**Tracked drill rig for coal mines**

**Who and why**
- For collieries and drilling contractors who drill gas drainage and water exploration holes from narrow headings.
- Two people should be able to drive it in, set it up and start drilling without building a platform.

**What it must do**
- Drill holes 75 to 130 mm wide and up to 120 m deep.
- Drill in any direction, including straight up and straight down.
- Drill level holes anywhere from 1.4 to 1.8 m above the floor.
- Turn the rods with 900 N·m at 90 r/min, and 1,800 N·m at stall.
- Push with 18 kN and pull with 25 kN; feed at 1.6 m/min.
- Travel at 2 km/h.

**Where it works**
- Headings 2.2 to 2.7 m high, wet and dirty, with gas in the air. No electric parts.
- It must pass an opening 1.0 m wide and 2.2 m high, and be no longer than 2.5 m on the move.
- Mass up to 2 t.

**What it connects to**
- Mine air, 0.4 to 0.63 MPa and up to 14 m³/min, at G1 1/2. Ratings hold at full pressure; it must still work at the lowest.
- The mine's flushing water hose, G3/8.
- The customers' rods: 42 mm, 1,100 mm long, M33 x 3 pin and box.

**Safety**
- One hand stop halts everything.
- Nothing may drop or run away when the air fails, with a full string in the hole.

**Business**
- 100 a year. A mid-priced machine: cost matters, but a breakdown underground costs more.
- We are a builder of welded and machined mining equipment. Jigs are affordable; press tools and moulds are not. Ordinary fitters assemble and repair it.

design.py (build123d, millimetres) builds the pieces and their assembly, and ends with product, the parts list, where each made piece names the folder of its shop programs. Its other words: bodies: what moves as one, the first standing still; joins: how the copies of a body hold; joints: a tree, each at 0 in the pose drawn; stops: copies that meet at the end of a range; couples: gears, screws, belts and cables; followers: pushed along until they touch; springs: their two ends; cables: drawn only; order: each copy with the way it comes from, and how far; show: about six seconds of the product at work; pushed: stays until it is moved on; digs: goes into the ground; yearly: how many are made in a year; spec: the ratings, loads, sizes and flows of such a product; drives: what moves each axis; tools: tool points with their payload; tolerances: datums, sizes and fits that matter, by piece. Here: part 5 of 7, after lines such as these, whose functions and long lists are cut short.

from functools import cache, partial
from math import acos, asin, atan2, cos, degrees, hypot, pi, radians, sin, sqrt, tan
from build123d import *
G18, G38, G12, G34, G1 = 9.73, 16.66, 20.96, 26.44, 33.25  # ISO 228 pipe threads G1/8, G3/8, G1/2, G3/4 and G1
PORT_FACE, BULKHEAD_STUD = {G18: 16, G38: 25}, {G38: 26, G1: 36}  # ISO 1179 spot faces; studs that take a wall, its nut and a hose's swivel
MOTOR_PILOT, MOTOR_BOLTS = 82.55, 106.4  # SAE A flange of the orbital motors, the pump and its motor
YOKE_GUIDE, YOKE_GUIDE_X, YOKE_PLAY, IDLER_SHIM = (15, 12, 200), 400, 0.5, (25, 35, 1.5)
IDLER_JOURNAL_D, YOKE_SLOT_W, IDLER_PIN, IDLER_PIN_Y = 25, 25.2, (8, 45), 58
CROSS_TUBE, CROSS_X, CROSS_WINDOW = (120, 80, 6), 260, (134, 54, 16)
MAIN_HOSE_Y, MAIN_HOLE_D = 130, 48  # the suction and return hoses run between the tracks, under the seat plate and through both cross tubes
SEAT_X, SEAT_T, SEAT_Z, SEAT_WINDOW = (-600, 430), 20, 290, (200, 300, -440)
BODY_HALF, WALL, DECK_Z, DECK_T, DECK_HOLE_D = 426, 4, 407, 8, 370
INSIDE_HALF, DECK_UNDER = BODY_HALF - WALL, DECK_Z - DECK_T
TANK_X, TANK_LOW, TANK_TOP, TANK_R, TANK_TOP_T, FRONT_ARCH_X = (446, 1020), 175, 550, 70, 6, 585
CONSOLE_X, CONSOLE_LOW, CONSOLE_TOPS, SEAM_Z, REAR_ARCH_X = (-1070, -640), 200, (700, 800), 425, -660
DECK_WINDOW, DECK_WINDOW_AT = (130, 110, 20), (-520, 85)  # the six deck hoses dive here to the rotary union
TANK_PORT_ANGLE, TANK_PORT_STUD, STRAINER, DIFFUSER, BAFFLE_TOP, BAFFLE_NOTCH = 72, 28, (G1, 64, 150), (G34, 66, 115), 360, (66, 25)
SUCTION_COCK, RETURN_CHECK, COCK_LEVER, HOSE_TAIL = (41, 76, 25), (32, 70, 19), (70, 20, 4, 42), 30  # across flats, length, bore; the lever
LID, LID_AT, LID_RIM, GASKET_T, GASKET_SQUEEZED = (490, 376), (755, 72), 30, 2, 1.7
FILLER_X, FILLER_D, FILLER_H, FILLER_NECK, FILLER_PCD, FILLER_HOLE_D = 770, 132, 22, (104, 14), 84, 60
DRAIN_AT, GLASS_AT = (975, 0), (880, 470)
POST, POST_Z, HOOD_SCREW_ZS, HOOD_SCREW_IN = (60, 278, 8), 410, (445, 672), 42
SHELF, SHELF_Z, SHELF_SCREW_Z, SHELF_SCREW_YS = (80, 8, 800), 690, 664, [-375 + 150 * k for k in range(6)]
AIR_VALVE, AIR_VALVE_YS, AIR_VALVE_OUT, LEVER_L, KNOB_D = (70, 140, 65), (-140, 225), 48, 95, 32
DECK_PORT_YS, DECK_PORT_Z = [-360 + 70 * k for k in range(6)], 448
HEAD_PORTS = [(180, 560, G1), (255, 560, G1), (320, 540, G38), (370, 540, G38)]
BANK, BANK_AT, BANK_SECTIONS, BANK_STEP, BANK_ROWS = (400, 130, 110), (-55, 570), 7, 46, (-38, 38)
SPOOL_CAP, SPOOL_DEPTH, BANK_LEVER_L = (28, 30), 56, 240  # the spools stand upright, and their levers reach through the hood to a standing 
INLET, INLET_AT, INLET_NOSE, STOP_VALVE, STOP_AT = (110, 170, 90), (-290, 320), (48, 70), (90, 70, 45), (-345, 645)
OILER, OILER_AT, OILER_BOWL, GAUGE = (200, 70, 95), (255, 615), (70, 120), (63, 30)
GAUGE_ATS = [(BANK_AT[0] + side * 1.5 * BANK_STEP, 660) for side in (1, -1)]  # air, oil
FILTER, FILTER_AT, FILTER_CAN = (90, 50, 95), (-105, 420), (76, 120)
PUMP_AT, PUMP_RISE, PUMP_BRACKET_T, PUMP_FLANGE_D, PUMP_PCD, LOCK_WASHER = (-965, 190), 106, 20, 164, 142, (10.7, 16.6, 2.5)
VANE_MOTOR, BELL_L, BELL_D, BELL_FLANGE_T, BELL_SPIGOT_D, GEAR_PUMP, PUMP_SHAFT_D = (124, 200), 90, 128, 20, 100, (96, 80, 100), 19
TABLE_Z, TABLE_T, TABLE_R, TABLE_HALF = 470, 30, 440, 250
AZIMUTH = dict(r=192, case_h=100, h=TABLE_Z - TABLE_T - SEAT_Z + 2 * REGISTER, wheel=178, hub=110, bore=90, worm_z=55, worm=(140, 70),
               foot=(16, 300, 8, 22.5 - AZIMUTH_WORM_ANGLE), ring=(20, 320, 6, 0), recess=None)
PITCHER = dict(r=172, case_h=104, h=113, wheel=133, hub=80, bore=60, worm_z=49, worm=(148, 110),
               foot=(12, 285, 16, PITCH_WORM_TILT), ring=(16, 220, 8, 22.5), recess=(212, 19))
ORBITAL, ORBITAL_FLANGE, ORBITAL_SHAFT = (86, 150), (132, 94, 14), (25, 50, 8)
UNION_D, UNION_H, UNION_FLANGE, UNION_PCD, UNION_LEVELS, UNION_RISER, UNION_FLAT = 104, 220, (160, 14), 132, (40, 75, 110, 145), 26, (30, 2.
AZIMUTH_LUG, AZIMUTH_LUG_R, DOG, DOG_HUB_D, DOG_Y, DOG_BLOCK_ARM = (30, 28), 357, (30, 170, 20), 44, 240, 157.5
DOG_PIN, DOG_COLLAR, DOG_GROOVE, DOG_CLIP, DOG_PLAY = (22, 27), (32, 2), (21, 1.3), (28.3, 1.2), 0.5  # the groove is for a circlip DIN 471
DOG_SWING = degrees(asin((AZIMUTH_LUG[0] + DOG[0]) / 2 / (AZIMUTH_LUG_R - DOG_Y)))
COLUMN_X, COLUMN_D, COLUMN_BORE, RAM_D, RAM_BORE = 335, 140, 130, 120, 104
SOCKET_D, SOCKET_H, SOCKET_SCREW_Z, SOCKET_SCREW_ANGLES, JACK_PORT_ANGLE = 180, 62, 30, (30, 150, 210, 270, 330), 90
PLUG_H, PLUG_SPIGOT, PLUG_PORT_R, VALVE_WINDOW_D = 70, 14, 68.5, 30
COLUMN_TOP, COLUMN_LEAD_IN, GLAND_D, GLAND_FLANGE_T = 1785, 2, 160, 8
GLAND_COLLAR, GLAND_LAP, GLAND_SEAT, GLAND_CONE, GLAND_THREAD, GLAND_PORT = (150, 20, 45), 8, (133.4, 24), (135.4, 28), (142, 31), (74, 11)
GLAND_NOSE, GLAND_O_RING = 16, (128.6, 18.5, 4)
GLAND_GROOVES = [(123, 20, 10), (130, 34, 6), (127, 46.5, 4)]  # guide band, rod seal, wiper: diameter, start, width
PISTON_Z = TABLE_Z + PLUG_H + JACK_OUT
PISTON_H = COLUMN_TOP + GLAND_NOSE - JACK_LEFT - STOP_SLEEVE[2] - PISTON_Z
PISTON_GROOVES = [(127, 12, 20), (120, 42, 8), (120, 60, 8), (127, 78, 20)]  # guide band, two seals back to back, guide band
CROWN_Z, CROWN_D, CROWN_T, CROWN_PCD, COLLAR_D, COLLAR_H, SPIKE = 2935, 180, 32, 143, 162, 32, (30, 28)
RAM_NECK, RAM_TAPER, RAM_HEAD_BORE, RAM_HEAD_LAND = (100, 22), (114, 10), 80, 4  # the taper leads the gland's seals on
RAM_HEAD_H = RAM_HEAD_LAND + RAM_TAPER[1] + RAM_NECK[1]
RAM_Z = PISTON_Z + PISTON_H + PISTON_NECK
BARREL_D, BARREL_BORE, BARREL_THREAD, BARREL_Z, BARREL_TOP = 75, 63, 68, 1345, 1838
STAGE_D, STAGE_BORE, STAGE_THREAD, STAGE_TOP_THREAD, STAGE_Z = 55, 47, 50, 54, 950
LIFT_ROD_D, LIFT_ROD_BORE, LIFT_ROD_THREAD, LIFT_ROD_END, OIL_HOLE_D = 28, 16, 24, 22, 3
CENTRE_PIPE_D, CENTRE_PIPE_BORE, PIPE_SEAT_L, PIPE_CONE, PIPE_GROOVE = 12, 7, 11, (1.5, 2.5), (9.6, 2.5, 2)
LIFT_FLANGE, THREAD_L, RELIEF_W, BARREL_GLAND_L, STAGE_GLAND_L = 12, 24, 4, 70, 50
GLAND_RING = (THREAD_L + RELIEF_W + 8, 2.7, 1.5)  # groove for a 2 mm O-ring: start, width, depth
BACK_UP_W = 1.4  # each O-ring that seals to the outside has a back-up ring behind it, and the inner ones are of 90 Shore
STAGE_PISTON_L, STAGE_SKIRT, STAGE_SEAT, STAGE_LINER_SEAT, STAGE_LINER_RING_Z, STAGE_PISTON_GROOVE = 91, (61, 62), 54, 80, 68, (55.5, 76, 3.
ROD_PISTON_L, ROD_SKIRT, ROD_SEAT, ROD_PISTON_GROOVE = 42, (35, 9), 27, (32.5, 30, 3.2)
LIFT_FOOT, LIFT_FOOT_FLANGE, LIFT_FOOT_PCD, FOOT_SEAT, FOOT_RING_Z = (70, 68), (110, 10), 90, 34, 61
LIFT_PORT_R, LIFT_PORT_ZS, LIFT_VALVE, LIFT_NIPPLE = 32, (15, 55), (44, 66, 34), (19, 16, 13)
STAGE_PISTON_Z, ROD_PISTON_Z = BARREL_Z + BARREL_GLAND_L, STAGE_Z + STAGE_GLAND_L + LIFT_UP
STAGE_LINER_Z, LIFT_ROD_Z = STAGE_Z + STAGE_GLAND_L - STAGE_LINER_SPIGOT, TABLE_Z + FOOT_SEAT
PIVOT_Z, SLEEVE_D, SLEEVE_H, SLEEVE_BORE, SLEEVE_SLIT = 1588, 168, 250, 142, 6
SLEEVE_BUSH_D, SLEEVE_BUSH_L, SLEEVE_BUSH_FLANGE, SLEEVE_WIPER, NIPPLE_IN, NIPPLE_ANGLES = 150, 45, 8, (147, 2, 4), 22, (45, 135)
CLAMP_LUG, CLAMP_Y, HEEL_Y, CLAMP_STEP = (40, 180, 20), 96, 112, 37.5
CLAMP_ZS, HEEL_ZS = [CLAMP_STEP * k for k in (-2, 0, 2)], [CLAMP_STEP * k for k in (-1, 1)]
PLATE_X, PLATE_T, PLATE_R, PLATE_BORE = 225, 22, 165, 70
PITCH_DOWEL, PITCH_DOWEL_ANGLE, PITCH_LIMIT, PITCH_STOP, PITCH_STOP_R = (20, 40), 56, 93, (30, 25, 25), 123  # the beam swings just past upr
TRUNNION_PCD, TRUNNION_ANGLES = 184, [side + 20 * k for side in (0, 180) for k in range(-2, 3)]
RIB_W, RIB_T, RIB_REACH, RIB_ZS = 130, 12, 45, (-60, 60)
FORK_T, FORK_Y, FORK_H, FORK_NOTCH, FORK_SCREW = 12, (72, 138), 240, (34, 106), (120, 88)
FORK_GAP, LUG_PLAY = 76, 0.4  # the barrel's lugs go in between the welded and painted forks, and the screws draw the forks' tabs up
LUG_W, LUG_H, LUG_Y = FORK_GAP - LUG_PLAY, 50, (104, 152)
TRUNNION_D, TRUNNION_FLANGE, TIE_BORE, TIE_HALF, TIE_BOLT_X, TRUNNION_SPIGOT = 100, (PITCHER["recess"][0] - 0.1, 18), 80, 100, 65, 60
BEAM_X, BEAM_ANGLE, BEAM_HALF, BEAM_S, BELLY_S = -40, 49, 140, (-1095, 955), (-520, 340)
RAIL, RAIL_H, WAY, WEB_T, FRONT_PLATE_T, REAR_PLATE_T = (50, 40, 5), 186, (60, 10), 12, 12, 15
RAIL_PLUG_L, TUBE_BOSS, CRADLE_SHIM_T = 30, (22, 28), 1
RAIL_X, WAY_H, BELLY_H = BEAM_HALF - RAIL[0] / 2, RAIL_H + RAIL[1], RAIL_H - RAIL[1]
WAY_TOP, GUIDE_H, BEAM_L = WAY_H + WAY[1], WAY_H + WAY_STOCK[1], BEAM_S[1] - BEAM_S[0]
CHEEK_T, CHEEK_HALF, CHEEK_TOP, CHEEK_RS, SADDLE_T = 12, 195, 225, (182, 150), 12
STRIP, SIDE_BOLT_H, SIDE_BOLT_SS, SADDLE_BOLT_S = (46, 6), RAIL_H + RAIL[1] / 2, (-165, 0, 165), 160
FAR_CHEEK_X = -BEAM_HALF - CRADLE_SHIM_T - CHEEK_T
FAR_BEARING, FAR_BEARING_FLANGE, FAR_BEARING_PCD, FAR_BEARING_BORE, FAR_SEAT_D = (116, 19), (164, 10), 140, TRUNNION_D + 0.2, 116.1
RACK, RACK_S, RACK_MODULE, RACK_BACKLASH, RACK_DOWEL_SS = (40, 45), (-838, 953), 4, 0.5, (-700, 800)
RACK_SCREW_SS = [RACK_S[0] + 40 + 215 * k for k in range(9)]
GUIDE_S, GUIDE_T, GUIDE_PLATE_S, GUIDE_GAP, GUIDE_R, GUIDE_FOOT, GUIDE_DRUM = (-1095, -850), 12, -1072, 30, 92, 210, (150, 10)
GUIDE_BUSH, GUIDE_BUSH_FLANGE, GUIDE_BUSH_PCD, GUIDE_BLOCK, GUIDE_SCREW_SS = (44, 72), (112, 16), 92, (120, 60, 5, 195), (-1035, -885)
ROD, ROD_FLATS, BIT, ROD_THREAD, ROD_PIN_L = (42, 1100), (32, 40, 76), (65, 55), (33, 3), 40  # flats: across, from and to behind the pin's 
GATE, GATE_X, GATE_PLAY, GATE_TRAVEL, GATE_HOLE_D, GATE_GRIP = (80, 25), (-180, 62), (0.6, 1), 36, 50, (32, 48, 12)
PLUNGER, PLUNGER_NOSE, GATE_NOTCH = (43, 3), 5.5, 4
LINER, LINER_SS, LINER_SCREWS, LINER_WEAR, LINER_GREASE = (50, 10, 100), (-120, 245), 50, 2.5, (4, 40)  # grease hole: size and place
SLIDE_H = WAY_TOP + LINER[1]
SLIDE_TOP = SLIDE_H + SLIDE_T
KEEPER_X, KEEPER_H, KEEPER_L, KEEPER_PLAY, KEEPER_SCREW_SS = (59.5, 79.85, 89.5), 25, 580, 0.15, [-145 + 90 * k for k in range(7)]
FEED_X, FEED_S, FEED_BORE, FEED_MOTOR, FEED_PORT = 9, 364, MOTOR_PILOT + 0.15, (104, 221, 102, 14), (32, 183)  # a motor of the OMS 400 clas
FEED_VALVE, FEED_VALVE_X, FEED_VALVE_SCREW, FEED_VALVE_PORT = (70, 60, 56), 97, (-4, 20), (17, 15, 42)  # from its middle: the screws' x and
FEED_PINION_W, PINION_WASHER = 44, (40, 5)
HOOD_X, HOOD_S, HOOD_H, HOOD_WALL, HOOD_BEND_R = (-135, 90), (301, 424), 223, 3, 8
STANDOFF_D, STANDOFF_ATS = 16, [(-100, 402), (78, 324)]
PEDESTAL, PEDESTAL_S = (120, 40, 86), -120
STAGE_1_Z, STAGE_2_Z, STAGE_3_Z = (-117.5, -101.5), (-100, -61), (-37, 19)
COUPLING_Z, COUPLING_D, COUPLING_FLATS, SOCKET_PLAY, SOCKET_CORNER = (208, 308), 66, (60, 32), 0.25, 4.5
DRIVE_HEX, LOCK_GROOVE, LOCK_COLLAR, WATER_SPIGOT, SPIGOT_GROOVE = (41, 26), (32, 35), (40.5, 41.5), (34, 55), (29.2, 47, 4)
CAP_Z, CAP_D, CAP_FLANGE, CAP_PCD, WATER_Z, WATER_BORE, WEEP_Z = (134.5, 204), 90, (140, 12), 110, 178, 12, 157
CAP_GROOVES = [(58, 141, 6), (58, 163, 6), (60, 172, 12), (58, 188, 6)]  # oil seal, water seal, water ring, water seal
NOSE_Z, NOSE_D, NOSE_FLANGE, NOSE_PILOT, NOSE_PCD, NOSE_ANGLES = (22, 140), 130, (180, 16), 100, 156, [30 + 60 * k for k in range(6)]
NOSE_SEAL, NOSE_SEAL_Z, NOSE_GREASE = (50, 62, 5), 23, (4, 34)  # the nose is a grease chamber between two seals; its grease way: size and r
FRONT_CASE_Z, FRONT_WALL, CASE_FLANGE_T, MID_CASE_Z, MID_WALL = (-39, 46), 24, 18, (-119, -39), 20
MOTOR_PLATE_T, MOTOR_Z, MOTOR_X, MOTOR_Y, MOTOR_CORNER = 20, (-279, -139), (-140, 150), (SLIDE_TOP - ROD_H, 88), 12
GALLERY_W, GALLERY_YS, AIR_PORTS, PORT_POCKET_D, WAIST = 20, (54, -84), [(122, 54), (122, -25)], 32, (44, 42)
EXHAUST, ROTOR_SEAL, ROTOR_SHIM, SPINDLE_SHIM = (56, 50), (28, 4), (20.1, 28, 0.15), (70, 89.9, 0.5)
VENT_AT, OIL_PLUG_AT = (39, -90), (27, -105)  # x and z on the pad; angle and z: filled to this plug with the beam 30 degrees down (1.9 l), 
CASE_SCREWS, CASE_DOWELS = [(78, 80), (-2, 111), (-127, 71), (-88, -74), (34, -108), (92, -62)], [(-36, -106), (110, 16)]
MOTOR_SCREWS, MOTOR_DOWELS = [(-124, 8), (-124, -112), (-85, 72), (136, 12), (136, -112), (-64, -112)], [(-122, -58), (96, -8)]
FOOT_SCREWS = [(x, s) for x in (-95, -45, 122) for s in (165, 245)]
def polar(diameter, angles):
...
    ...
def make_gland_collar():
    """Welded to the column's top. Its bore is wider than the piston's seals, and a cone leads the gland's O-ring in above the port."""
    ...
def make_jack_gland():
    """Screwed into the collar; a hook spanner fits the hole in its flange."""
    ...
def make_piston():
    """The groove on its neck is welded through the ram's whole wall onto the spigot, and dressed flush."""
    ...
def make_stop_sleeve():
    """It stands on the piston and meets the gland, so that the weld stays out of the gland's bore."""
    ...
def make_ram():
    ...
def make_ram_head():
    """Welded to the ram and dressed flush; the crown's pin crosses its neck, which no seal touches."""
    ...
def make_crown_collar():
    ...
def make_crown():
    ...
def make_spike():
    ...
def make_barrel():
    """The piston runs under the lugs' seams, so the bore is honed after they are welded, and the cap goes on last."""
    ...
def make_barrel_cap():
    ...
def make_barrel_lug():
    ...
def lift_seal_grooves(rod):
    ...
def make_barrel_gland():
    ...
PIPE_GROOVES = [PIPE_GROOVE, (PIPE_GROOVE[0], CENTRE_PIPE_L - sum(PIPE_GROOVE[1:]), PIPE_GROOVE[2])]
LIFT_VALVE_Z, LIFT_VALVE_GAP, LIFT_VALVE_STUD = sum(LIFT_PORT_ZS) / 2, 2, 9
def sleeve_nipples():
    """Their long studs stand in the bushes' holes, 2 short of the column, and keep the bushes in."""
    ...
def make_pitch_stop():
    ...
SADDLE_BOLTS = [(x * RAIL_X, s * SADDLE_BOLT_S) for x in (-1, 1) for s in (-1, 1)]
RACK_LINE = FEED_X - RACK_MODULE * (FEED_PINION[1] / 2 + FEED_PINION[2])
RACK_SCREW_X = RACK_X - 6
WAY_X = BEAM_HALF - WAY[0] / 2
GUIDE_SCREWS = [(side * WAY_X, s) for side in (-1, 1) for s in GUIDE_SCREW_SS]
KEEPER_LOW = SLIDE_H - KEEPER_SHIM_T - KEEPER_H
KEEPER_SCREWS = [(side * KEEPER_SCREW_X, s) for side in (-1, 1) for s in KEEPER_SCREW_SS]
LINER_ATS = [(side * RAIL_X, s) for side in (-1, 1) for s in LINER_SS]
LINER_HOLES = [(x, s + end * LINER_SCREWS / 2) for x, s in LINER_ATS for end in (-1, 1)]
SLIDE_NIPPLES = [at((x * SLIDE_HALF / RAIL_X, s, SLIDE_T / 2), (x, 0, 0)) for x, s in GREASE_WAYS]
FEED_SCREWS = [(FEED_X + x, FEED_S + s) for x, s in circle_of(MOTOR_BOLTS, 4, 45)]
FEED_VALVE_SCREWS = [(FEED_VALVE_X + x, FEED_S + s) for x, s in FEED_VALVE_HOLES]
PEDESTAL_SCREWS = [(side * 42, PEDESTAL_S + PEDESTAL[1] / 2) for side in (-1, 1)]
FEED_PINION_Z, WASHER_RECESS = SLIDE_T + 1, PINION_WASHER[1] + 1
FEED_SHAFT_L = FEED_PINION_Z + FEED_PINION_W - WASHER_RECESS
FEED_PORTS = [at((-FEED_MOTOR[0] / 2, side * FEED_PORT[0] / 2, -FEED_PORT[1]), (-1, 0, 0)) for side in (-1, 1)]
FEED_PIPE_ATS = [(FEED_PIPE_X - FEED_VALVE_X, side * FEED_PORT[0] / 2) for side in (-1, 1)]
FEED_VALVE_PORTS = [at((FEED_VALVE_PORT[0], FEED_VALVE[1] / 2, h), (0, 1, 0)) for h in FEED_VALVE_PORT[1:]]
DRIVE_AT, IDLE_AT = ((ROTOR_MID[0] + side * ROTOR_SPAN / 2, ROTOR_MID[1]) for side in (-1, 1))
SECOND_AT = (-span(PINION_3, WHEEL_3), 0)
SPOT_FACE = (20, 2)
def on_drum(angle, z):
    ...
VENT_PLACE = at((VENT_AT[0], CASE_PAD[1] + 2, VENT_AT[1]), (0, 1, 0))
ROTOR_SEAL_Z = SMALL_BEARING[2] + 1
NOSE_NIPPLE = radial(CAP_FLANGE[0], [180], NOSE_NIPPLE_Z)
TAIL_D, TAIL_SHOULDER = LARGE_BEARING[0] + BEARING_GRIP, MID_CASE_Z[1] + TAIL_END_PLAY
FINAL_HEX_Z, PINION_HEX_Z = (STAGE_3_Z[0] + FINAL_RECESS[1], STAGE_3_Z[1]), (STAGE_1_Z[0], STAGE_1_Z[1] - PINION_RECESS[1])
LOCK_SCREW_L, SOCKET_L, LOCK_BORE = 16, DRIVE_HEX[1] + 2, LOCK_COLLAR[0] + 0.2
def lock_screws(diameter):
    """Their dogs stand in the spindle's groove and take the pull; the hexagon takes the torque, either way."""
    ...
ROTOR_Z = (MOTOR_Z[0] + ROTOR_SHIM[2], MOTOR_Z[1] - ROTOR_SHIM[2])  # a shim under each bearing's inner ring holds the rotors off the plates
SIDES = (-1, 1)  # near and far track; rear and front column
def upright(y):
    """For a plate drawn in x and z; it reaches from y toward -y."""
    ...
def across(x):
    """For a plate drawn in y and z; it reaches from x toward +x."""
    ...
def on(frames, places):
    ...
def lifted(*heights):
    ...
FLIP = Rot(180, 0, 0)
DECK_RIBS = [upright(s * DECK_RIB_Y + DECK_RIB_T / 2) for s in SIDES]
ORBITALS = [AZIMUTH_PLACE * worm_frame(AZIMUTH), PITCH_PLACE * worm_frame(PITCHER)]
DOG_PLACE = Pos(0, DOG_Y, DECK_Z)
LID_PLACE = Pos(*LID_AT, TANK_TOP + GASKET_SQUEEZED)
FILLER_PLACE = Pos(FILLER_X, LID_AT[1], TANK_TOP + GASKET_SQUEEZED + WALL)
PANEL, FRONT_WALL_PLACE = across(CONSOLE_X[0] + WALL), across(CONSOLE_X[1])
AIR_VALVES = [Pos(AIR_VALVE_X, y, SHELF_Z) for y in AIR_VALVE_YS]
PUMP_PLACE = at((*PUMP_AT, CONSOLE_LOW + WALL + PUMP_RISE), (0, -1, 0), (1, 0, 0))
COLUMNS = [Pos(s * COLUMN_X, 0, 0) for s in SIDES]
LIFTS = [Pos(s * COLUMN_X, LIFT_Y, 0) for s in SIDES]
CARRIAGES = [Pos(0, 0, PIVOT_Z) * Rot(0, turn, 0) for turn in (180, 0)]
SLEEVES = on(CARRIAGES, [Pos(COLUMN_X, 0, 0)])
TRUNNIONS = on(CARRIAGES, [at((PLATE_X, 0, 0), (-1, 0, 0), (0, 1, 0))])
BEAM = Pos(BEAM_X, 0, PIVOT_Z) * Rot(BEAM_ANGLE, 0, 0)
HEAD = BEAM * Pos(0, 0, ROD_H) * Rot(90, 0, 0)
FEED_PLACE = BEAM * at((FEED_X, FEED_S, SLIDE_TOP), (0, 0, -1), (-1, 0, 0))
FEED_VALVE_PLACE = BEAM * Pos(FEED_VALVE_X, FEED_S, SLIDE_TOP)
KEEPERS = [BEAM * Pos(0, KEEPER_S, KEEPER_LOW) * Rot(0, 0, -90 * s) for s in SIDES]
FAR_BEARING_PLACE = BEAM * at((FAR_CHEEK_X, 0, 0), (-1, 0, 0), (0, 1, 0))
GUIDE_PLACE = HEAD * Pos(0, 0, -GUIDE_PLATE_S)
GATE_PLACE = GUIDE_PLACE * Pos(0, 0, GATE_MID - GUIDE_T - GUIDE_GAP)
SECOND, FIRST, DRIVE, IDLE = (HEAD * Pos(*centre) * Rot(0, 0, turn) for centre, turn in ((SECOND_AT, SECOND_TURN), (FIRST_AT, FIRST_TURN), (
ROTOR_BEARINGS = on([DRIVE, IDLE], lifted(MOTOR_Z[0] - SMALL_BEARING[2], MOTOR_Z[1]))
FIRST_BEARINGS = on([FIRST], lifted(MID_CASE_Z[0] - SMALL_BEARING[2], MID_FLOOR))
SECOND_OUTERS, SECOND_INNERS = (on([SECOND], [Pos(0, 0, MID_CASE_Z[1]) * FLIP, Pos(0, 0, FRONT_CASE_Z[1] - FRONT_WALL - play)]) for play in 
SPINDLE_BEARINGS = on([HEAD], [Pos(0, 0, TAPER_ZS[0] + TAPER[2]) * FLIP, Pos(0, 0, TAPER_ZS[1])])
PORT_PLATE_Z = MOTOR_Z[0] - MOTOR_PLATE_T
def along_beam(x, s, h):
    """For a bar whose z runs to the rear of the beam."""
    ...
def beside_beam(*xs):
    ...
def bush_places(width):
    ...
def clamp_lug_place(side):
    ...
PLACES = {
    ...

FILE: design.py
    "Slewing motor screw": on(ORBITALS, down(circle_of(MOTOR_BOLTS, 2), -ORBITAL_FLANGE[2])),
    "Union core": lifted(TABLE_Z),
    "Core hose end": on(lifted(TABLE_Z), union_inlets()),
    "Core elbow": on(lifted(TABLE_Z), [UNION_SIDE_INLET]),
    # deck and tank
    "Deck": [Pos()],
    "Tank rib": DECK_RIBS,
    "Console rib": DECK_RIBS,
    "Edge trim": [Pos()],
    "Deck grommet": [Pos(*DECK_WINDOW_AT, DECK_UNDER)],
    "Deck bolt": down(DECK_BOLTS, SEAT_Z - SEAT_T),
    "Dog pin": [DOG_PLACE],
    "Stop dog": on([DOG_PLACE], lifted(DOG_COLLAR[1])),
    "Dog circlip": on([DOG_PLACE], lifted(DOG_GROOVE_Z + 0.05)),
    "Dog block": [DOG_PLACE * Rot(0, 0, s * DOG_SWING) * Pos(-s * (DOG[0] + PITCH_STOP[0]) / 2, DOG_BLOCK_ARM) for s in SIDES],
    "Tank wall": [Pos()],
    "Tank back": [across(TANK_X[0]) * Pos(0, (DECK_Z + TANK_TOP - TANK_TOP_T) / 2)],
    "Tank floor": lifted(TANK_LOW),
    "Tank baffle": [upright(WALL / 2)],
    "Tank top": lifted(TANK_TOP - TANK_TOP_T),
    "Lid gasket": [Pos(*LID_AT, TANK_TOP)],
    "Tank lid": [LID_PLACE],
    "Lid screw": on([LID_PLACE], up(LID_SCREWS, WALL)),
    "Filler neck": [FILLER_PLACE],
    "Filler cap": on([FILLER_PLACE], lifted(FILLER_NECK[1])),
    "Filler screw": on([FILLER_PLACE], down(circle_of(FILLER_PCD, 3), -WALL)),
    "Suction strainer": [STRAINER_PLACE],
    "Return diffuser": [DIFFUSER_PLACE],
    "Suction cock": on([STRAINER_PLACE * Rot(0, 0, -90)], down([(0, 0)], -TANK_VALVE_GAP)),
    "Return check valve": on([DIFFUSER_PLACE], down([(0, 0)], -TANK_VALVE_GAP)),
    "Drain plug": down([DRAIN_AT], TANK_LOW),
    "Level glass": [at((GLASS_AT[0], BODY_HALF, GLASS_AT[1]), (0, 1, 0))],
    "Tank socket": [Pos(*DRAIN_AT, TANK_LOW + WALL), at((GLASS_AT[0], INSIDE_HALF, GLASS_AT[1]), (0, -1, 0))],
    # console
    "Console front": [across(CONSOLE_X[1] - WALL)],
    "Console rear": [across(CONSOLE_X[0])],
    "Console skirt": [upright(-INSIDE_HALF), upright(BODY_HALF)],
    "Console floor": lifted(CONSOLE_LOW),
    "Console post": [at((x, s * (INSIDE_HALF - POST[2] / 2) + way * POST[2] / 2, 0), (0, -way, 0), (way, 0, 0)) for x, way in zip(CONSOLE_X, (1, -1)) for s in SIDES],
    "Hood": [HOOD_PLACE],
    "Hood screw": [at((x, s * BODY_HALF, z), (0, s, 0)) for s in SIDES for x, z in HOOD_SCREWS],
    "Valve shelf": [at((CONSOLE_X[1] - WALL, 0, SHELF_Z), (0, -1, 0), (-1, 0, 0))],
    "Shelf screw": on([FRONT_WALL_PLACE], up([(y, SHELF_SCREW_Z) for y in SHELF_SCREW_YS], 0)),
    "Air valve": AIR_VALVES,
    "Air valve screw": on(AIR_VALVES, down([(0, y) for y in AIR_VALVE_FEET], -SHELF[1])),
    "Air valve plug": [AIR_VALVES[1] * AIR_VALVE_PORTS["A"]],
    "Valve lever": on(AIR_VALVES, lifted(AIR_VALVE[2])),
    "Valve bank": [PANEL * Pos(*BANK_AT)],
    "Bank lever": on([PANEL * Pos(*BANK_AT)], LEVER_SEATS),
    "Air inlet": [PANEL * Pos(*INLET_AT)],
    "Stop valve": [PANEL * Pos(*STOP_AT)],
    "Stop button": on([PANEL], down([STOP_AT], 0)),
    "Air filter and lubricator": [PANEL * Pos(*OILER_AT)],
    "Return filter": [PANEL * Pos(*FILTER_AT)],
    "Panel screw": on([PANEL], down(PANEL_SCREWS, -WALL)),
    "Pressure gauge": on([PANEL], down(GAUGE_ATS, -WALL)),
    "Deck elbow": [FRONT_WALL_PLACE * Pos(y, DECK_PORT_Z) * Rot(0, 0, -20) for y in DECK_PORT_YS],
    "Air bulkhead end": [FRONT_WALL_PLACE * Pos(y, z) for y, z, thread in HEAD_PORTS if thread == G1],
    "Feed bulkhead end": [FRONT_WALL_PLACE * Pos(y, z) for y, z, thread in HEAD_PORTS if thread == G38],
    "Air hose end": on([HEAD], down(AIR_PORTS, PORT_PLATE_Z - EXHAUST[1])),
    "Feed hose end": on([FEED_VALVE_PLACE], FEED_VALVE_PORTS),
    "Air bulkhead nut": on([FRONT_WALL_PLACE], down([p[:2] for p in HEAD_PORTS if p[2] == G1], -WALL)),
    "Oil bulkhead nut": on([FRONT_WALL_PLACE], down([(y, DECK_PORT_Z) for y in DECK_PORT_YS] + [p[:2] for p in HEAD_PORTS if p[2] == G38], -WALL)) + on([PANEL], up(GAUGE_ATS, 0)),
    "Pump bracket": [PUMP_PLACE],
    "Pump air motor": [PUMP_PLACE],
    "Pump motor rotor": [PUMP_PLACE],
    "Bell housing": on([PUMP_PLACE], lifted(PUMP_BRACKET_T)),
    "Pump coupling": on([PUMP_PLACE], lifted(28)),
    "Coupling set screw": on([PUMP_PLACE * Pos(0, 0, 28)], radial(PUMP_SHAFT_D, [90], COUPLING_SCREW[0].position.Z)),
    "Gear pump": on([PUMP_PLACE], lifted(PUMP_BRACKET_T + BELL_L)),
    "Pump shaft": on([PUMP_PLACE], lifted(PUMP_BRACKET_T + BELL_L)),
    "Pump motor screw": on([PUMP_PLACE], down(circle_of(PUMP_PCD, 4, 45), -14)),
    "Pump screw": on([PUMP_PLACE], up(circle_of(MOTOR_BOLTS, 2, 90), PUMP_BRACKET_T + BELL_L + 14)),
    "Pump elbow": on([PUMP_PLACE * Pos(0, 0, PUMP_BRACKET_T + BELL_L)], [PUMP_OUTLET]),
    "Pump bracket washer": down(PUMP_FEET_AT, CONSOLE_LOW),
    "Pump bracket screw": down(PUMP_FEET_AT, CONSOLE_LOW - LOCK_WASHER[2]),
    # turntable and roof jacks
    "Turntable": lifted(TABLE_Z - TABLE_T),
    "Azimuth lug": [Pos(-AZIMUTH_LUG_R, 0, TABLE_Z - TABLE_T)],
    "Turntable bolt": up(bolts(AZIMUTH["ring"]), TABLE_Z),
    "Union housing": lifted(TABLE_Z),
    "Union screw": up(circle_of(UNION_PCD, 6, 15), TABLE_Z + UNION_FLANGE[1]),
    "Union hose end": on(lifted(TABLE_Z), union_outlets()),
    "Column socket": on(COLUMNS, lifted(TABLE_Z)),
    "Socket screw": on(COLUMNS, radial(SOCKET_D, SOCKET_SCREW_ANGLES, TABLE_Z + SOCKET_SCREW_Z)),
    "Jack check valve": on(COLUMNS, [at((0, PLUG_PORT_R, TABLE_Z + SOCKET_SCREW_Z), (0, 1, 0), (-1, 0, 0))]),
    "Jack pipe": COLUMNS,
    "Column": on(COLUMNS, lifted(COLUMN_Z)),
    "Column plug": on(COLUMNS, lifted(TABLE_Z)),
    "Gland collar": on(COLUMNS, lifted(COLUMN_TOP)),
    "Jack gland": on(COLUMNS, lifted(COLUMN_TOP)),
    "Gland O-ring": on(COLUMNS, lifted(COLUMN_TOP + GLAND_O_RING[1] + GLAND_O_RING[2] / 2)),
    "Gland guide band": on(COLUMNS, lifted(COLUMN_TOP + GLAND_GROOVES[0][1])),
    "Ram seal": on(COLUMNS, down([(0, 0)], COLUMN_TOP + sum(GLAND_GROOVES[1][1:]))),
    "Ram wiper": on(COLUMNS, lifted(COLUMN_TOP + GLAND_GROOVES[2][1])),
    "Gland elbow": on(COLUMNS, [at((0, GLAND_PORT[0], COLUMN_TOP + GLAND_PORT[1]), (0, 1, 0), (0, 0, -1))]),
    "Jack piston": on(COLUMNS, lifted(PISTON_Z)),
    "Piston guide band": on(COLUMNS, lifted(*[PISTON_Z + PISTON_GROOVES[k][1] for k in (0, 3)])),
    "Piston seal": on(COLUMNS, down([(0, 0)], PISTON_Z + sum(PISTON_GROOVES[1][1:])) + lifted(PISTON_Z + PISTON_GROOVES[2][1])),
    "Stop sleeve": on(COLUMNS, lifted(PISTON_Z + PISTON_H)),
    "Ram": on(COLUMNS, lifted(RAM_Z)),
    "Ram head": on(COLUMNS, lifted(CROWN_Z - RAM_HEAD_H)),
    "Crown collar": on(COLUMNS, lifted(CROWN_Z - COLLAR_H)),
    "Crown pin": on(COLUMNS, [at((1 - COLLAR_D / 2, 0, CROWN_Z - RAM_NECK[1] / 2), (1, 0, 0))]),
    "Crown": on(COLUMNS, lifted(CROWN_Z)),
    "Crown screw": on(COLUMNS, up(circle_of(CROWN_PCD, 4, 45), CROWN_Z + CROWN_T)),
    "Crown spike": on(COLUMNS, up(circle_of(CROWN_PCD, 4), CROWN_Z + CROWN_T)),
    # lift cylinders
    "Lift barrel": on(LIFTS, lifted(BARREL_Z)),
    "Barrel cap": on(LIFTS, lifted(BARREL_TOP)),
    "Bleed plug": on(LIFTS, lifted(BARREL_TOP + LIFT_FLANGE - 8)),
    "Barrel lug": on(COLUMNS, lifted(*[PIVOT_Z + s * FORK_SCREW[1] - LUG_H / 2 for s in SIDES])),
    "Barrel gland": on(LIFTS, lifted(BARREL_Z)),
    "Barrel O-ring": on(LIFTS, lifted(BARREL_Z + GLAND_RING[0] + GLAND_RING[1] / 2)),
    "Barrel back-up ring": on(LIFTS, lifted(BARREL_Z + GLAND_RING[0] - BACK_UP_W)),
    "Stage wiper": on(LIFTS, lifted(BARREL_Z + lift_seal_grooves(STAGE_D)[0][1])),
    "Stage seal": on(LIFTS, lifted(BARREL_Z + lift_seal_grooves(STAGE_D)[1][1])),
    "Lift stage": on(LIFTS, lifted(STAGE_Z)),
    "Stage liner": on(LIFTS, lifted(STAGE_LINER_Z)),
    "Stage piston": on(LIFTS, lifted(STAGE_PISTON_Z)),
    "Stage piston seal": on(LIFTS, lifted(STAGE_PISTON_Z + STAGE_PISTON_GROOVE[1])),
    "Liner O-ring": on(LIFTS, lifted(STAGE_PISTON_Z + STAGE_LINER_RING_Z + GLAND_RING[1] / 2)),
    "Stage gland": on(LIFTS, lifted(STAGE_Z)),
    "Stage O-ring": on(LIFTS, lifted(STAGE_Z + GLAND_RING[0] + GLAND_RING[1] / 2)),
    "Stage back-up ring": on(LIFTS, lifted(STAGE_Z + GLAND_RING[0] - BACK_UP_W)),
    "Rod wiper": on(LIFTS, lifted(STAGE_Z + lift_seal_grooves(LIFT_ROD_D)[0][1])),
    "Rod seal": on(LIFTS, lifted(STAGE_Z + lift_seal_grooves(LIFT_ROD_D)[1][1])),
    "Lift rod": on(LIFTS, lifted(LIFT_ROD_Z)),
    "Rod piston": on(LIFTS, lifted(ROD_PISTON_Z)),
    "Rod piston seal": on(LIFTS, lifted(ROD_PISTON_Z + ROD_PISTON_GROOVE[1])),
    "Centre pipe": on(LIFTS, lifted(LIFT_ROD_Z - PIPE_SEAT_L)),
    "Pipe O-ring": on(LIFTS, lifted(*[LIFT_ROD_Z - PIPE_SEAT_L + z + width / 2 for _, z, width in PIPE_GROOVES])),
    "Foot O-ring": on(LIFTS, lifted(TABLE_Z + FOOT_RING_Z + GLAND_RING[1] / 2)),
    "Foot back-up ring": on(LIFTS, lifted(TABLE_Z + FOOT_RING_Z + GLAND_RING[1])),
    "Lift foot": on(LIFTS, lifted(TABLE_Z)),
    "Lift foot screw": on(LIFTS, up(polar(LIFT_FOOT_PCD, LIFT_FOOT_ANGLES), TABLE_Z + LIFT_FOOT_FLANGE[1])),
    "Lift holding valve": on(LIFTS, [at((0, LIFT_PORT_R, TABLE_Z + LIFT_VALVE_Z), (0, 1, 0), (-1, 0, 0))]),
    # carriage
    "Sleeve": SLEEVES,
    "Sleeve bush": on(SLEEVES, bush_places(SLEEVE_H)),
    "Sleeve wiper": on(on(SLEEVES, bush_places(SLEEVE_H)), lifted(SLEEVE_WIPER[1])),
    "Sleeve nipple": on(SLEEVES, sleeve_nipples()),
    "Clamp lug": on(SLEEVES, [clamp_lug_place(-1)]),
    "Heel lug": on(SLEEVES, [clamp_lug_place(1)]),
    "Clamp screw": on(SLEEVES, [at((SLEEVE_SLIT / 2 + CLAMP_LUG[2], -CLAMP_Y, z), (1, 0, 0)) for z in CLAMP_ZS]),
    "Clamp nut": on(SLEEVES, [at((-SLEEVE_SLIT / 2 - CLAMP_LUG[2], -CLAMP_Y, z), (-1, 0, 0)) for z in CLAMP_ZS]),
    "Heel screw": on(SLEEVES, [at((45 - SLEEVE_SLIT / 2, -HEEL_Y, z), (1, 0, 0)) for z in HEEL_ZS]),
    "Carriage plate": on(CARRIAGES, [across(PLATE_X)]),
    "Pitch dowel": on([CARRIAGES[1] * across(PLATE_X)], up(polar(PITCHER["foot"][1], [PITCH_DOWEL_ANGLE]), -PITCH_DOWEL[1] / 2)),
    "Pitch stop": [Pos(0, 0, PIVOT_Z) * Rot(s * PITCH_LIMIT, 0, 0) * across(-PLATE_X) * Pos(s * PITCH_STOP[0], -PITCH_STOP_R) for s in SIDES],
    "Carriage rib": on(SLEEVES, lifted(*[z - RIB_T / 2 for z in RIB_ZS])),
    "Lift fork": on(SLEEVES, [across(FORK_GAP / 2), Rot(0, 180, 0) * across(FORK_GAP / 2)]),
    "Fork screw": on(SLEEVES, [at((s * (FORK_GAP / 2 + FORK_T), FORK_SCREW[0], z * FORK_SCREW[1]), (s, 0, 0)) for s in SIDES for z in SIDES]),
    "Trunnion": TRUNNIONS,
    "Trunnion screw": on(TRUNNIONS, up(polar(TRUNNION_PCD, TRUNNION_ANGLES), TRUNNION_FLANGE[1])),
    "Tie tube": [Pos(0, 0, PIVOT_Z) * across(0)],
    "Tie bolt": [at((s * TIE_BOLT_X, TRUNNION_D / 2, PIVOT_Z), (0, 1, 0)) for s in SIDES],

    "Tie nut": [at((s * TIE_BOLT_X, -TRUNNION_D / 2, PIVOT_Z), (0, -1, 0)) for s in SIDES],
    # cradle and beam
    "Near cheek": [BEAM * across(BEAM_HALF)],
    "Far cheek": [BEAM * across(FAR_CHEEK_X)],
    "Cradle stop": [BEAM * across(FAR_CHEEK_X - PITCH_STOP[2]) * Pos(0, -PITCH_STOP_R)],
    "Saddle": [BEAM * Pos(0, 0, BELLY_H - SADDLE_T)],
    "Cheek bolt": on([BEAM * across(BEAM_HALF)], down(bolts(PITCHER["ring"]), 0)),
    "Far bearing": [FAR_BEARING_PLACE],
    "Far bearing screw": on([FAR_BEARING_PLACE], up(circle_of(FAR_BEARING_PCD, 4, 45), FAR_BEARING_FLANGE[1])),
    "Clamp strip": [BEAM * across(BEAM_HALF + CHEEK_T), BEAM * across(FAR_CHEEK_X - STRIP[1])],
    "Cradle shim": [BEAM * across(FAR_CHEEK_X + CHEEK_T)],
    "Side bolt": beside_beam(FAR_CHEEK_X - STRIP[1], BEAM_HALF + CHEEK_T + STRIP[1]),
    "Saddle bolt": on([BEAM], down(SADDLE_BOLTS, BELLY_H - SADDLE_T)),
    "Near rail": [along_beam(RAIL_X, BEAM_S[0], RAIL_H + RAIL[1] / 2)],
    "Far rail": [along_beam(-RAIL_X, BEAM_S[0], RAIL_H + RAIL[1] / 2)],
    "Belly tube": [along_beam(s * RAIL_X, BELLY_S[0], BELLY_H + RAIL[1] / 2) for s in SIDES],
    "Side boss": beside_beam(-BEAM_HALF, BEAM_HALF),
    "Saddle boss": on([BEAM], down(SADDLE_BOLTS, BELLY_H)),
    "Guide boss": on([BEAM], up(GUIDE_SCREWS, WAY_H)),
    "Near way": [along_beam(WAY_X, BEAM_S[0], WAY_H)],
    "Far way": [along_beam(-WAY_X, BEAM_S[0], WAY_H)],
    "Rail plug": [along_beam(s * RAIL_X, end, RAIL_H + RAIL[1] / 2) for end in (BEAM_S[0], BEAM_S[1] - RAIL_PLUG_L) for s in SIDES],
    "Beam web": [BEAM * Pos(0, 0, RAIL_H)],
    "Rack": [BEAM * Pos(RACK_LINE, FEED_S, RAIL_H + WEB_T)],
    "Rack screw": on([BEAM], down([(RACK_SCREW_X, s) for s in RACK_SCREW_SS], RAIL_H)),
    "Rack dowel": on([BEAM], up([(RACK_SCREW_X, s) for s in RACK_DOWEL_SS], RAIL_H)),
    "Beam front plate": [BEAM * upright(BEAM_S[0])],
    "Beam rear plate": [BEAM * upright(BEAM_S[1] + REAR_PLATE_T)],
    "End plate screw": [BEAM * at((s * RAIL_X, end, RAIL_H + RAIL[1] / 2), (0, end, 0)) for end in (BEAM_S[0] - FRONT_PLATE_T, BEAM_S[1] + REAR_PLATE_T) for s in SIDES],
    "Guide base": [BEAM * Pos(0, 0, GUIDE_H)],
    "Guide plate": on([GUIDE_PLACE], lifted(-GUIDE_T, -2 * GUIDE_T - GUIDE_GAP)),
    "Guide drum": on([GUIDE_PLACE], lifted(-GUIDE_T - GUIDE_GAP)),
    "Guide stop block": [BEAM * across(-GUIDE_BLOCK[3] / 2) * Pos(GUIDE_S[1] - GUIDE_BLOCK[0] / 2, GUIDE_H + GUIDE_T + GUIDE_BLOCK[1] / 2)],
    "Guide bush": [GUIDE_PLACE * Pos(0, 0, -2 * GUIDE_T - GUIDE_GAP) * FLIP],
    "Guide bush screw": on([GUIDE_PLACE], down(circle_of(GUIDE_BUSH_PCD, 3, 90), -2 * GUIDE_T - GUIDE_GAP - GUIDE_BUSH_FLANGE[1])),
    "Gate plunger": [GATE_PLACE * at((0, GATE[0] / 2 - GATE_NOTCH, 0), (0, 1, 0))],
    "Guide screw": on([BEAM], up(GUIDE_SCREWS, GUIDE_H + GUIDE_T)),
    "Rod gate": on([GATE_PLACE], lifted(-GATE[1] / 2)),
    # slide and feed
    "Slide": [BEAM * Pos(0, 0, SLIDE_H)],
    "Slide liner": [BEAM * at((x, s, SLIDE_H), (0, 0, -1), (0, 1, 0)) for x, s in LINER_ATS],
    "Liner screw": on([BEAM], down(LINER_HOLES, WAY_TOP + LINER_WEAR)),
    "Slide nipple": on([BEAM * Pos(0, 0, SLIDE_H)], SLIDE_NIPPLES),
    "Keeper": KEEPERS,
    "Keeper shim": on(KEEPERS, lifted(KEEPER_H)),
    "Keeper screw": on([BEAM], down(KEEPER_SCREWS, KEEPER_LOW)),
    "Nose pedestal": [HEAD * Pos(0, 0, -PEDESTAL_S - PEDESTAL[1])],
    "Head foot screw": on([BEAM], down(FOOT_SCREWS + PEDESTAL_SCREWS, SLIDE_H)),
    "Feed motor": [FEED_PLACE],
    "Feed motor shaft": [FEED_PLACE],
    "Feed motor screw": on([BEAM], up(FEED_SCREWS, SLIDE_TOP + FEED_MOTOR[3])),
    "Feed banjo": on([FEED_PLACE], FEED_PORTS),
    "Feed pipe": on([FEED_VALVE_PLACE], up(FEED_PIPE_ATS, FEED_VALVE[2])),
    "Feed holding valve": [FEED_VALVE_PLACE],
    "Feed valve screw": on([BEAM], up(FEED_VALVE_SCREWS, SLIDE_TOP + FEED_VALVE[2])),
    "Feed pinion": on([FEED_PLACE], lifted(FEED_PINION_Z)),
    "Pinion washer": on([FEED_PLACE], lifted(FEED_SHAFT_L)),
    "Pinion screw": on([FEED_PLACE], lifted(FEED_SHAFT_L + PINION_WASHER[1])),
    "Feed cover": [BEAM * Pos(0, 0, SLIDE_TOP + 1)],
    "Feed cover top": [BEAM * Pos(0, 0, SLIDE_TOP + HOOD_H)],
    "Cover standoff": on([BEAM], up(STANDOFF_ATS, SLIDE_TOP)),
    "Standoff screw": on([BEAM], down(STANDOFF_ATS, SLIDE_H)),
    "Cover screw": on([BEAM], up(STANDOFF_ATS, SLIDE_TOP + HOOD_H + HOOD_WALL)),
    # head
    "Motor body": [HEAD],
    "Motor plate": on([HEAD], lifted(MOTOR_Z[1])),
    "Rotor seal": on([HEAD], down([DRIVE_AT], MOTOR_Z[1] + ROTOR_SEAL_Z + ROTOR_SEAL[1])),
    "Exhaust valve": on([HEAD], down(AIR_PORTS, PORT_PLATE_Z)),
    "Port plate": on([HEAD], lifted(PORT_PLATE_Z)),
    "Motor screw": on([HEAD], down(MOTOR_SCREWS, PORT_PLATE_Z)),
    "Motor dowel": on([HEAD], up(MOTOR_DOWELS, MOTOR_Z[0] - 15) + up(MOTOR_DOWELS, MOTOR_Z[1] - 15)),
    "Drive rotor": [DRIVE],
    "Idle rotor": [IDLE],
    "Rotor shim": on([DRIVE, IDLE], lifted(MOTOR_Z[0], ROTOR_Z[1])),
    "Rotor bearing inner": ROTOR_BEARINGS,
    "Rotor bearing outer": ROTOR_BEARINGS,
    "Motor pinion": [DRIVE],
    "Pinion circlip": on([DRIVE], lifted(PINION_HEX_Z[1] + 0.1)),
    "Middle case": [HEAD],
    "Case vent": [HEAD * VENT_PLACE],
    "Oil plug": [HEAD * on_drum(*OIL_PLUG_AT) * Pos(0, 0, -11)],
    "Front case": [HEAD],
    "Case screw": on([HEAD], up(CASE_SCREWS, FRONT_CASE_Z[0] + CASE_FLANGE_T - SPOT_FACE[1])),
    "Case dowel": on([HEAD], up(CASE_DOWELS, MID_CASE_Z[0] - 10)),
    "First shaft": [FIRST],
    "First wheel": [FIRST],
    "First bearing inner": FIRST_BEARINGS,
    "First bearing outer": FIRST_BEARINGS,
    "Second shaft": [SECOND],
    "Second wheel": [SECOND],
    "Second circlip": on([SECOND], lifted(STAGE_2_Z[0] - 1.25)),
    "Second bearing inner": SECOND_INNERS,
    "Second bearing outer": SECOND_OUTERS,
    "Spindle": [HEAD],
    "Final wheel": [HEAD],
    "Spindle circlip": on([HEAD], lifted(FINAL_HEX_Z[0] - 1.8)),
    "Tail bearing inner": [HEAD * Pos(0, 0, TAIL_SHOULDER) * FLIP],
    "Tail bearing outer": [HEAD * Pos(0, 0, MID_CASE_Z[1]) * FLIP],
    "Spindle bearing cone": SPINDLE_BEARINGS,
    "Spindle bearing cup": SPINDLE_BEARINGS,
    "Nose": [HEAD],
    "Nose seal": on([HEAD], down([(0, 0)], NOSE_SEAL_Z + NOSE_SEAL[2])),
    "Nose screw": on([HEAD], up(polar(NOSE_PCD, NOSE_ANGLES), FRONT_CASE_Z[1] + NOSE_FLANGE[1])),
    "Spindle shim": on([HEAD], lifted(CAP_Z[0] - SPINDLE_SHIM[2])),
    "Swivel cap": [HEAD],
    "Swivel seal": on([HEAD], down([(0, 0)], sum(CAP_GROOVES[0][1:])) + lifted(CAP_GROOVES[1][1]) + down([(0, 0)], sum(CAP_GROOVES[3][1:]))),
    "Cap screw": on([HEAD], up(circle_of(CAP_PCD, 6, 30), NOSE_Z[1] + CAP_FLANGE[1])),
    "Head nipple": on([HEAD], NOSE_NIPPLE + up([SECOND_AT], FRONT_CASE_Z[1])),
    "Water coupling": on([HEAD], radial(CAP_D, [0], WATER_Z)),
    "Rod coupling": [HEAD],
    "Coupling O-ring": on([HEAD], lifted(COUPLING_Z[0] + SPIGOT_GROOVE[1] + SPIGOT_GROOVE[2] / 2)),
    "Lock screw": on([HEAD], lock_screws(LOCK_GROOVE[0] + 2 * LOCK_SCREW_L)),
    "Drill rod": on([HEAD], lifted(COUPLING_Z[1])),
    "Drill bit": on([HEAD], lifted(COUPLING_Z[1] + ROD[1])),
}


def placed(name, piece):
    return [place * piece for place in PLACES[name]]


if __name__ == "__main__":
    assembly = Compound(children=[
        *placed("Outer track plate", make_outer_plate()),  # Outer track plate
        *placed("Inner track plate", make_inner_plate()),  # Inner track plate
        *placed("Track frame top", make_frame_top()),  # Track frame top
        *placed("Track bulkhead", make_bulkhead()),  # Track bulkhead
        *placed("Spring bulkhead", make_spring_bulkhead()),  # Spring bulkhead
        *placed("Yoke guide", make_yoke_guide()),  # Yoke guide
        *placed("Carrier skid", make_skid()),  # Carrier skid
        *placed("Frame doubler", make_frame_doubler()),  # Frame doubler
        *placed("Cross tube", make_cross_tube()),  # Cross tube
        *placed("Hose tube", make_hose_tube()),  # Hose tube
        *placed("Tube grommet", grommet(*CROSS_WINDOW, CROSS_TUBE[2])),  # Tube grommet
        *placed("Hose grommet", round_grommet(MAIN_HOLE_D, CROSS_TUBE[2])),  # Hose grommet
        *placed("Seat plate", make_seat_plate()),  # Seat plate
        *placed("Lashing clip", make_lashing_clip()),  # Lashing clip
        *placed("Lashing ring", make_lashing_ring()),  # Lashing ring
        *placed("Frame cover", make_frame_cover()),  # Frame cover
        *placed("Frame cover screw", button_screw(6, 12)),  # Frame cover screw
        *placed("Guard strip", make_guard_strip()),  # Guard strip
        *placed("Guard screw", button_screw(8, 16)),  # Guard screw
        *placed("Track", make_track()),  # Track
        *placed("Travel motor", make_travel_motor()),  # Travel motor
        *placed("Travel hub", make_travel_hub()),  # Travel hub
        *placed("Travel motor screw", cap_screw(12, 25)),  # Travel motor screw
        *placed("Sprocket", make_sprocket()),  # Sprocket
        *placed("Sprocket screw", cap_screw(12, 45)),  # Sprocket screw
        *placed("Roller", make_roller()),  # Roller
        *placed("Roller shaft", make_roller_shaft()),  # Roller shaft
        *placed("Roller bolt", hex_bolt(12, 30)),  # Roller bolt
        *placed("Idler", make_idler()),  # Idler
        *placed("Idler shim", ring(*IDLER_SHIM)),  # Idler shim
        *placed("Idler shaft", make_idler_shaft()),  # Idler shaft
        *placed("Idler pin", pin(*IDLER_PIN)),  # Idler pin
        *placed("Idler yoke", make_yoke()),  # Idler yoke
        *placed("Track tensioner", make_tensioner()),  # Track tensioner
        *placed("Recoil spring", make_recoil_spring()),  # Recoil spring
        *placed("Tensioner nut", lock_nut(20)),  # Tensioner nut
        *placed("Tensioner screw", hex_bolt(16, 35)),  # Tensioner screw
        *placed("Azimuth housing", slew_housing(AZIMUTH)),  # Azimuth housing
        *placed("Azimuth ring", slew_ring(AZIMUTH)),  # Azimuth ring
        *placed("Azimuth worm", slew_worm(AZIMUTH)),  # Azimuth worm
        *placed("Azimuth bolt", hex_bolt(16, 40)),  # Azimuth bolt
        *placed("Pitch housing", slew_housing(PITCHER)),  # Pitch housing
        *placed("Pitch ring", slew_ring(PITCHER)),  # Pitch ring
        *placed("Pitch worm", slew_worm(PITCHER)),  # Pitch worm
        *placed("Pitch housing screw", cap_screw(12, 40)),  # Pitch housing screw
        *placed("Slewing motor", make_orbital_motor()),  # Slewing motor
        *placed("Slewing motor shaft", make_orbital_shaft()),  # Slewing motor shaft
        *placed("Slewing motor screw", cap_screw(12, 35)),  # Slewing motor screw
        *placed("Union core", make_union_core()),  # Union core
        *placed("Core hose end", fitting(G38)),  # Core hose end
        *placed("Core elbow", elbow(G38, 12)),  # Core elbow
        *placed("Deck", make_deck()),  # Deck
        *placed("Tank rib", make_tank_rib()),  # Tank rib
        *placed("Console rib", make_console_rib()),  # Console rib
        *placed("Edge trim", make_edge_trim()),  # Edge trim
        *placed("Deck grommet", grommet(*DECK_WINDOW, DECK_T)),  # Deck grommet
        *placed("Deck bolt", hex_bolt(12, 45)),  # Deck bolt
        *placed("Dog pin", make_dog_pin()),  # Dog pin
        *placed("Stop dog", make_stop_dog()),  # Stop dog
        *placed("Dog circlip", ring(DOG_GROOVE[0], *DOG_CLIP)),  # Dog circlip
        *placed("Dog block", make_pitch_stop()),  # Dog block
        *placed("Tank wall", make_tank_wall()),  # Tank wall
        *placed("Tank back", make_tank_back()),  # Tank back
        *placed("Tank floor", make_tank_floor()),  # Tank floor
        *placed("Tank baffle", make_tank_baffle()),  # Tank baffle
        *placed("Tank top", make_tank_top()),  # Tank top
        *placed("Lid gasket", make_lid_gasket()),  # Lid gasket
        *placed("Tank lid", make_tank_lid()),  # Tank lid
        *placed("Lid screw", button_screw(6, 12)),  # Lid screw
        *placed("Filler neck", make_filler_neck()),  # Filler neck
        *placed("Filler cap", make_filler_cap()),  # Filler cap
        *placed("Filler screw", cap_screw(6, 12)),  # Filler screw
        *placed("Suction strainer", oil_filter(*STRAINER)),  # Suction strainer
        *placed("Return diffuser", oil_filter(*DIFFUSER)),  # Return diffuser
        *placed("Suction cock", make_suction_cock()),  # Suction cock
        *placed("Return check valve", tank_valve(DIFFUSER[0], *RETURN_CHECK)),  # Return check valve
        *placed("Drain plug", screw_plug(9)),  # Drain plug
        *placed("Level glass", screw_plug(7)),  # Level glass
        *placed("Tank socket", ring(G38, 28, 14)),  # Tank socket
        *placed("Console front", make_console_front()),  # Console front
        *placed("Console rear", make_console_rear()),  # Console rear
        *placed("Console skirt", make_console_skirt()),  # Console skirt
        *placed("Console floor", make_console_floor()),  # Console floor
        *placed("Console post", make_console_post()),  # Console post
        *placed("Hood", make_hood()),  # Hood
        *placed("Hood screw", button_screw(8, 12)),  # Hood screw
        *placed("Valve shelf", make_shelf()),  # Valve shelf
        *placed("Shelf screw", button_screw(8, 12)),  # Shelf screw
        *placed("Air valve", make_air_valve()),  # Air valve
        *placed("Air valve screw", cap_screw(8, 20)),  # Air valve screw
        *placed("Air valve plug", make_air_valve_plug()),  # Air valve plug
        *placed("Valve lever", make_lever(LEVER_L)),  # Valve lever
        *placed("Valve bank", make_valve_bank()),  # Valve bank
        *placed("Bank lever", make_lever(BANK_LEVER_L)),  # Bank lever
        *placed("Air inlet", make_air_inlet()),  # Air inlet
        *placed("Stop valve", make_stop_valve()),  # Stop valve
        *placed("Stop button", make_stop_button()),  # Stop button
        *placed("Air filter and lubricator", bowl_unit(OILER, OILER_BOWL, (-OILER[0] / 4, OILER[0] / 4))),  # Air filter and lubricator
        *placed("Return filter", bowl_unit(FILTER, FILTER_CAN, (0,))),  # Return filter
        *placed("Panel screw", button_screw(8, 16)),  # Panel screw
        *placed("Pressure gauge", make_gauge()),  # Pressure gauge
        *placed("Deck elbow", elbow(G38, BULKHEAD_STUD[G38])),  # Deck elbow
        *placed("Air bulkhead end", fitting(G1, BULKHEAD_STUD[G1])),  # Air bulkhead end
        *placed("Feed bulkhead end", fitting(G38, BULKHEAD_STUD[G38])),  # Feed bulkhead end
        *placed("Air hose end", fitting(G1)),  # Air hose end
        *placed("Feed hose end", fitting(G38)),  # Feed hose end
        *placed("Air bulkhead nut", bulkhead_nut(G1)),  # Air bulkhead nut
        *placed("Oil bulkhead nut", bulkhead_nut(G38)),  # Oil bulkhead nut
        *placed("Pump bracket", make_pump_bracket()),  # Pump bracket
        *placed("Pump air motor", make_vane_motor()),  # Pump air motor
        *placed("Pump motor rotor", keyed_shaft(80, (30 - VANE_MOTOR[1], -30), 55, (28, 53))),  # Pump motor rotor
        *placed("Bell housing", make_bell_housing()),  # Bell housing
        *placed("Pump coupling", make_pump_coupling()),  # Pump coupling
        *placed("Coupling set screw", set_screw(8, 16)),  # Coupling set screw
        *placed("Gear pump", make_gear_pump()),  # Gear pump
        *placed("Pump shaft", keyed_shaft(42, (40, 70), -48, (-46, -22))),  # Pump shaft
        *placed("Pump motor screw", cap_screw(8, 45)),  # Pump motor screw
        *placed("Pump screw", cap_screw(10, 30)),  # Pump screw
        *placed("Pump elbow", elbow(G38, 12)),  # Pump elbow
        *placed("Pump bracket washer", ring(*LOCK_WASHER)),  # Pump bracket washer
        *placed("Pump bracket screw", hex_bolt(10, 20)),  # Pump bracket screw
        *placed("Turntable", make_turntable()),  # Turntable
        *placed("Azimuth lug", make_azimuth_lug()),  # Azimuth lug
        *placed("Turntable bolt", hex_bolt(20, 60)),  # Turntable bolt
        *placed("Union housing", make_union_housing()),  # Union housing
        *placed("Union screw", cap_screw(10, 30)),  # Union screw
        *placed("Union hose end", fitting(G38)),  # Union hose end
        *placed("Column socket", make_socket()),  # Column socket
        *placed("Socket screw", hex_bolt(16, 45)),  # Socket screw
        *placed("Jack check valve", make_jack_valve()),  # Jack check valve
        *placed("Jack pipe", make_jack_pipe()),  # Jack pipe
        *placed("Column", make_column()),  # Column
        *placed("Column plug", make_column_plug()),  # Column plug
        *placed("Gland collar", make_gland_collar()),  # Gland collar
        *placed("Jack gland", make_jack_gland()),  # Jack gland
        *placed("Gland O-ring", o_ring(128, 3)),  # Gland O-ring
        *placed("Gland guide band", ring(RAM_D, *GLAND_GROOVES[0][::2])),  # Gland guide band
        *placed("Ram seal", lip_seal(RAM_D, *GLAND_GROOVES[1][::2])),  # Ram seal
        *placed("Ram wiper", ring(RAM_D, *GLAND_GROOVES[2][::2])),  # Ram wiper
        *placed("Gland elbow", make_gland_elbow()),  # Gland elbow
        *placed("Jack piston", make_piston()),  # Jack piston
        *placed("Piston guide band", ring(PISTON_GROOVES[0][0], COLUMN_BORE, PISTON_GROOVES[0][2])),  # Piston guide band
        *placed("Piston seal", lip_seal(PISTON_GROOVES[1][0], COLUMN_BORE, PISTON_GROOVES[1][2])),  # Piston seal
        *placed("Stop sleeve", make_stop_sleeve()),  # Stop sleeve
        *placed("Ram", make_ram()),  # Ram
        *placed("Ram head", make_ram_head()),  # Ram head
        *placed("Crown collar", make_crown_collar()),  # Crown collar
        *placed("Crown pin", pin(10, COLLAR_D - 2)),  # Crown pin
        *placed("Crown", make_crown()),  # Crown
        *placed("Crown screw", cap_screw(10, 45)),  # Crown screw
        *placed("Crown spike", make_spike()),  # Crown spike
        *placed("Lift barrel", make_barrel()),  # Lift barrel
        *placed("Barrel cap", make_barrel_cap()),  # Barrel cap
        *placed("Bleed plug", set_screw(G18, 8)),  # Bleed plug
        *placed("Barrel lug", make_barrel_lug()),  # Barrel lug
        *placed("Barrel gland", make_barrel_gland()),  # Barrel gland
        *placed("Barrel O-ring", o_ring(BARREL_BORE - 2 * GLAND_RING[2], 2)),  # Barrel O-ring
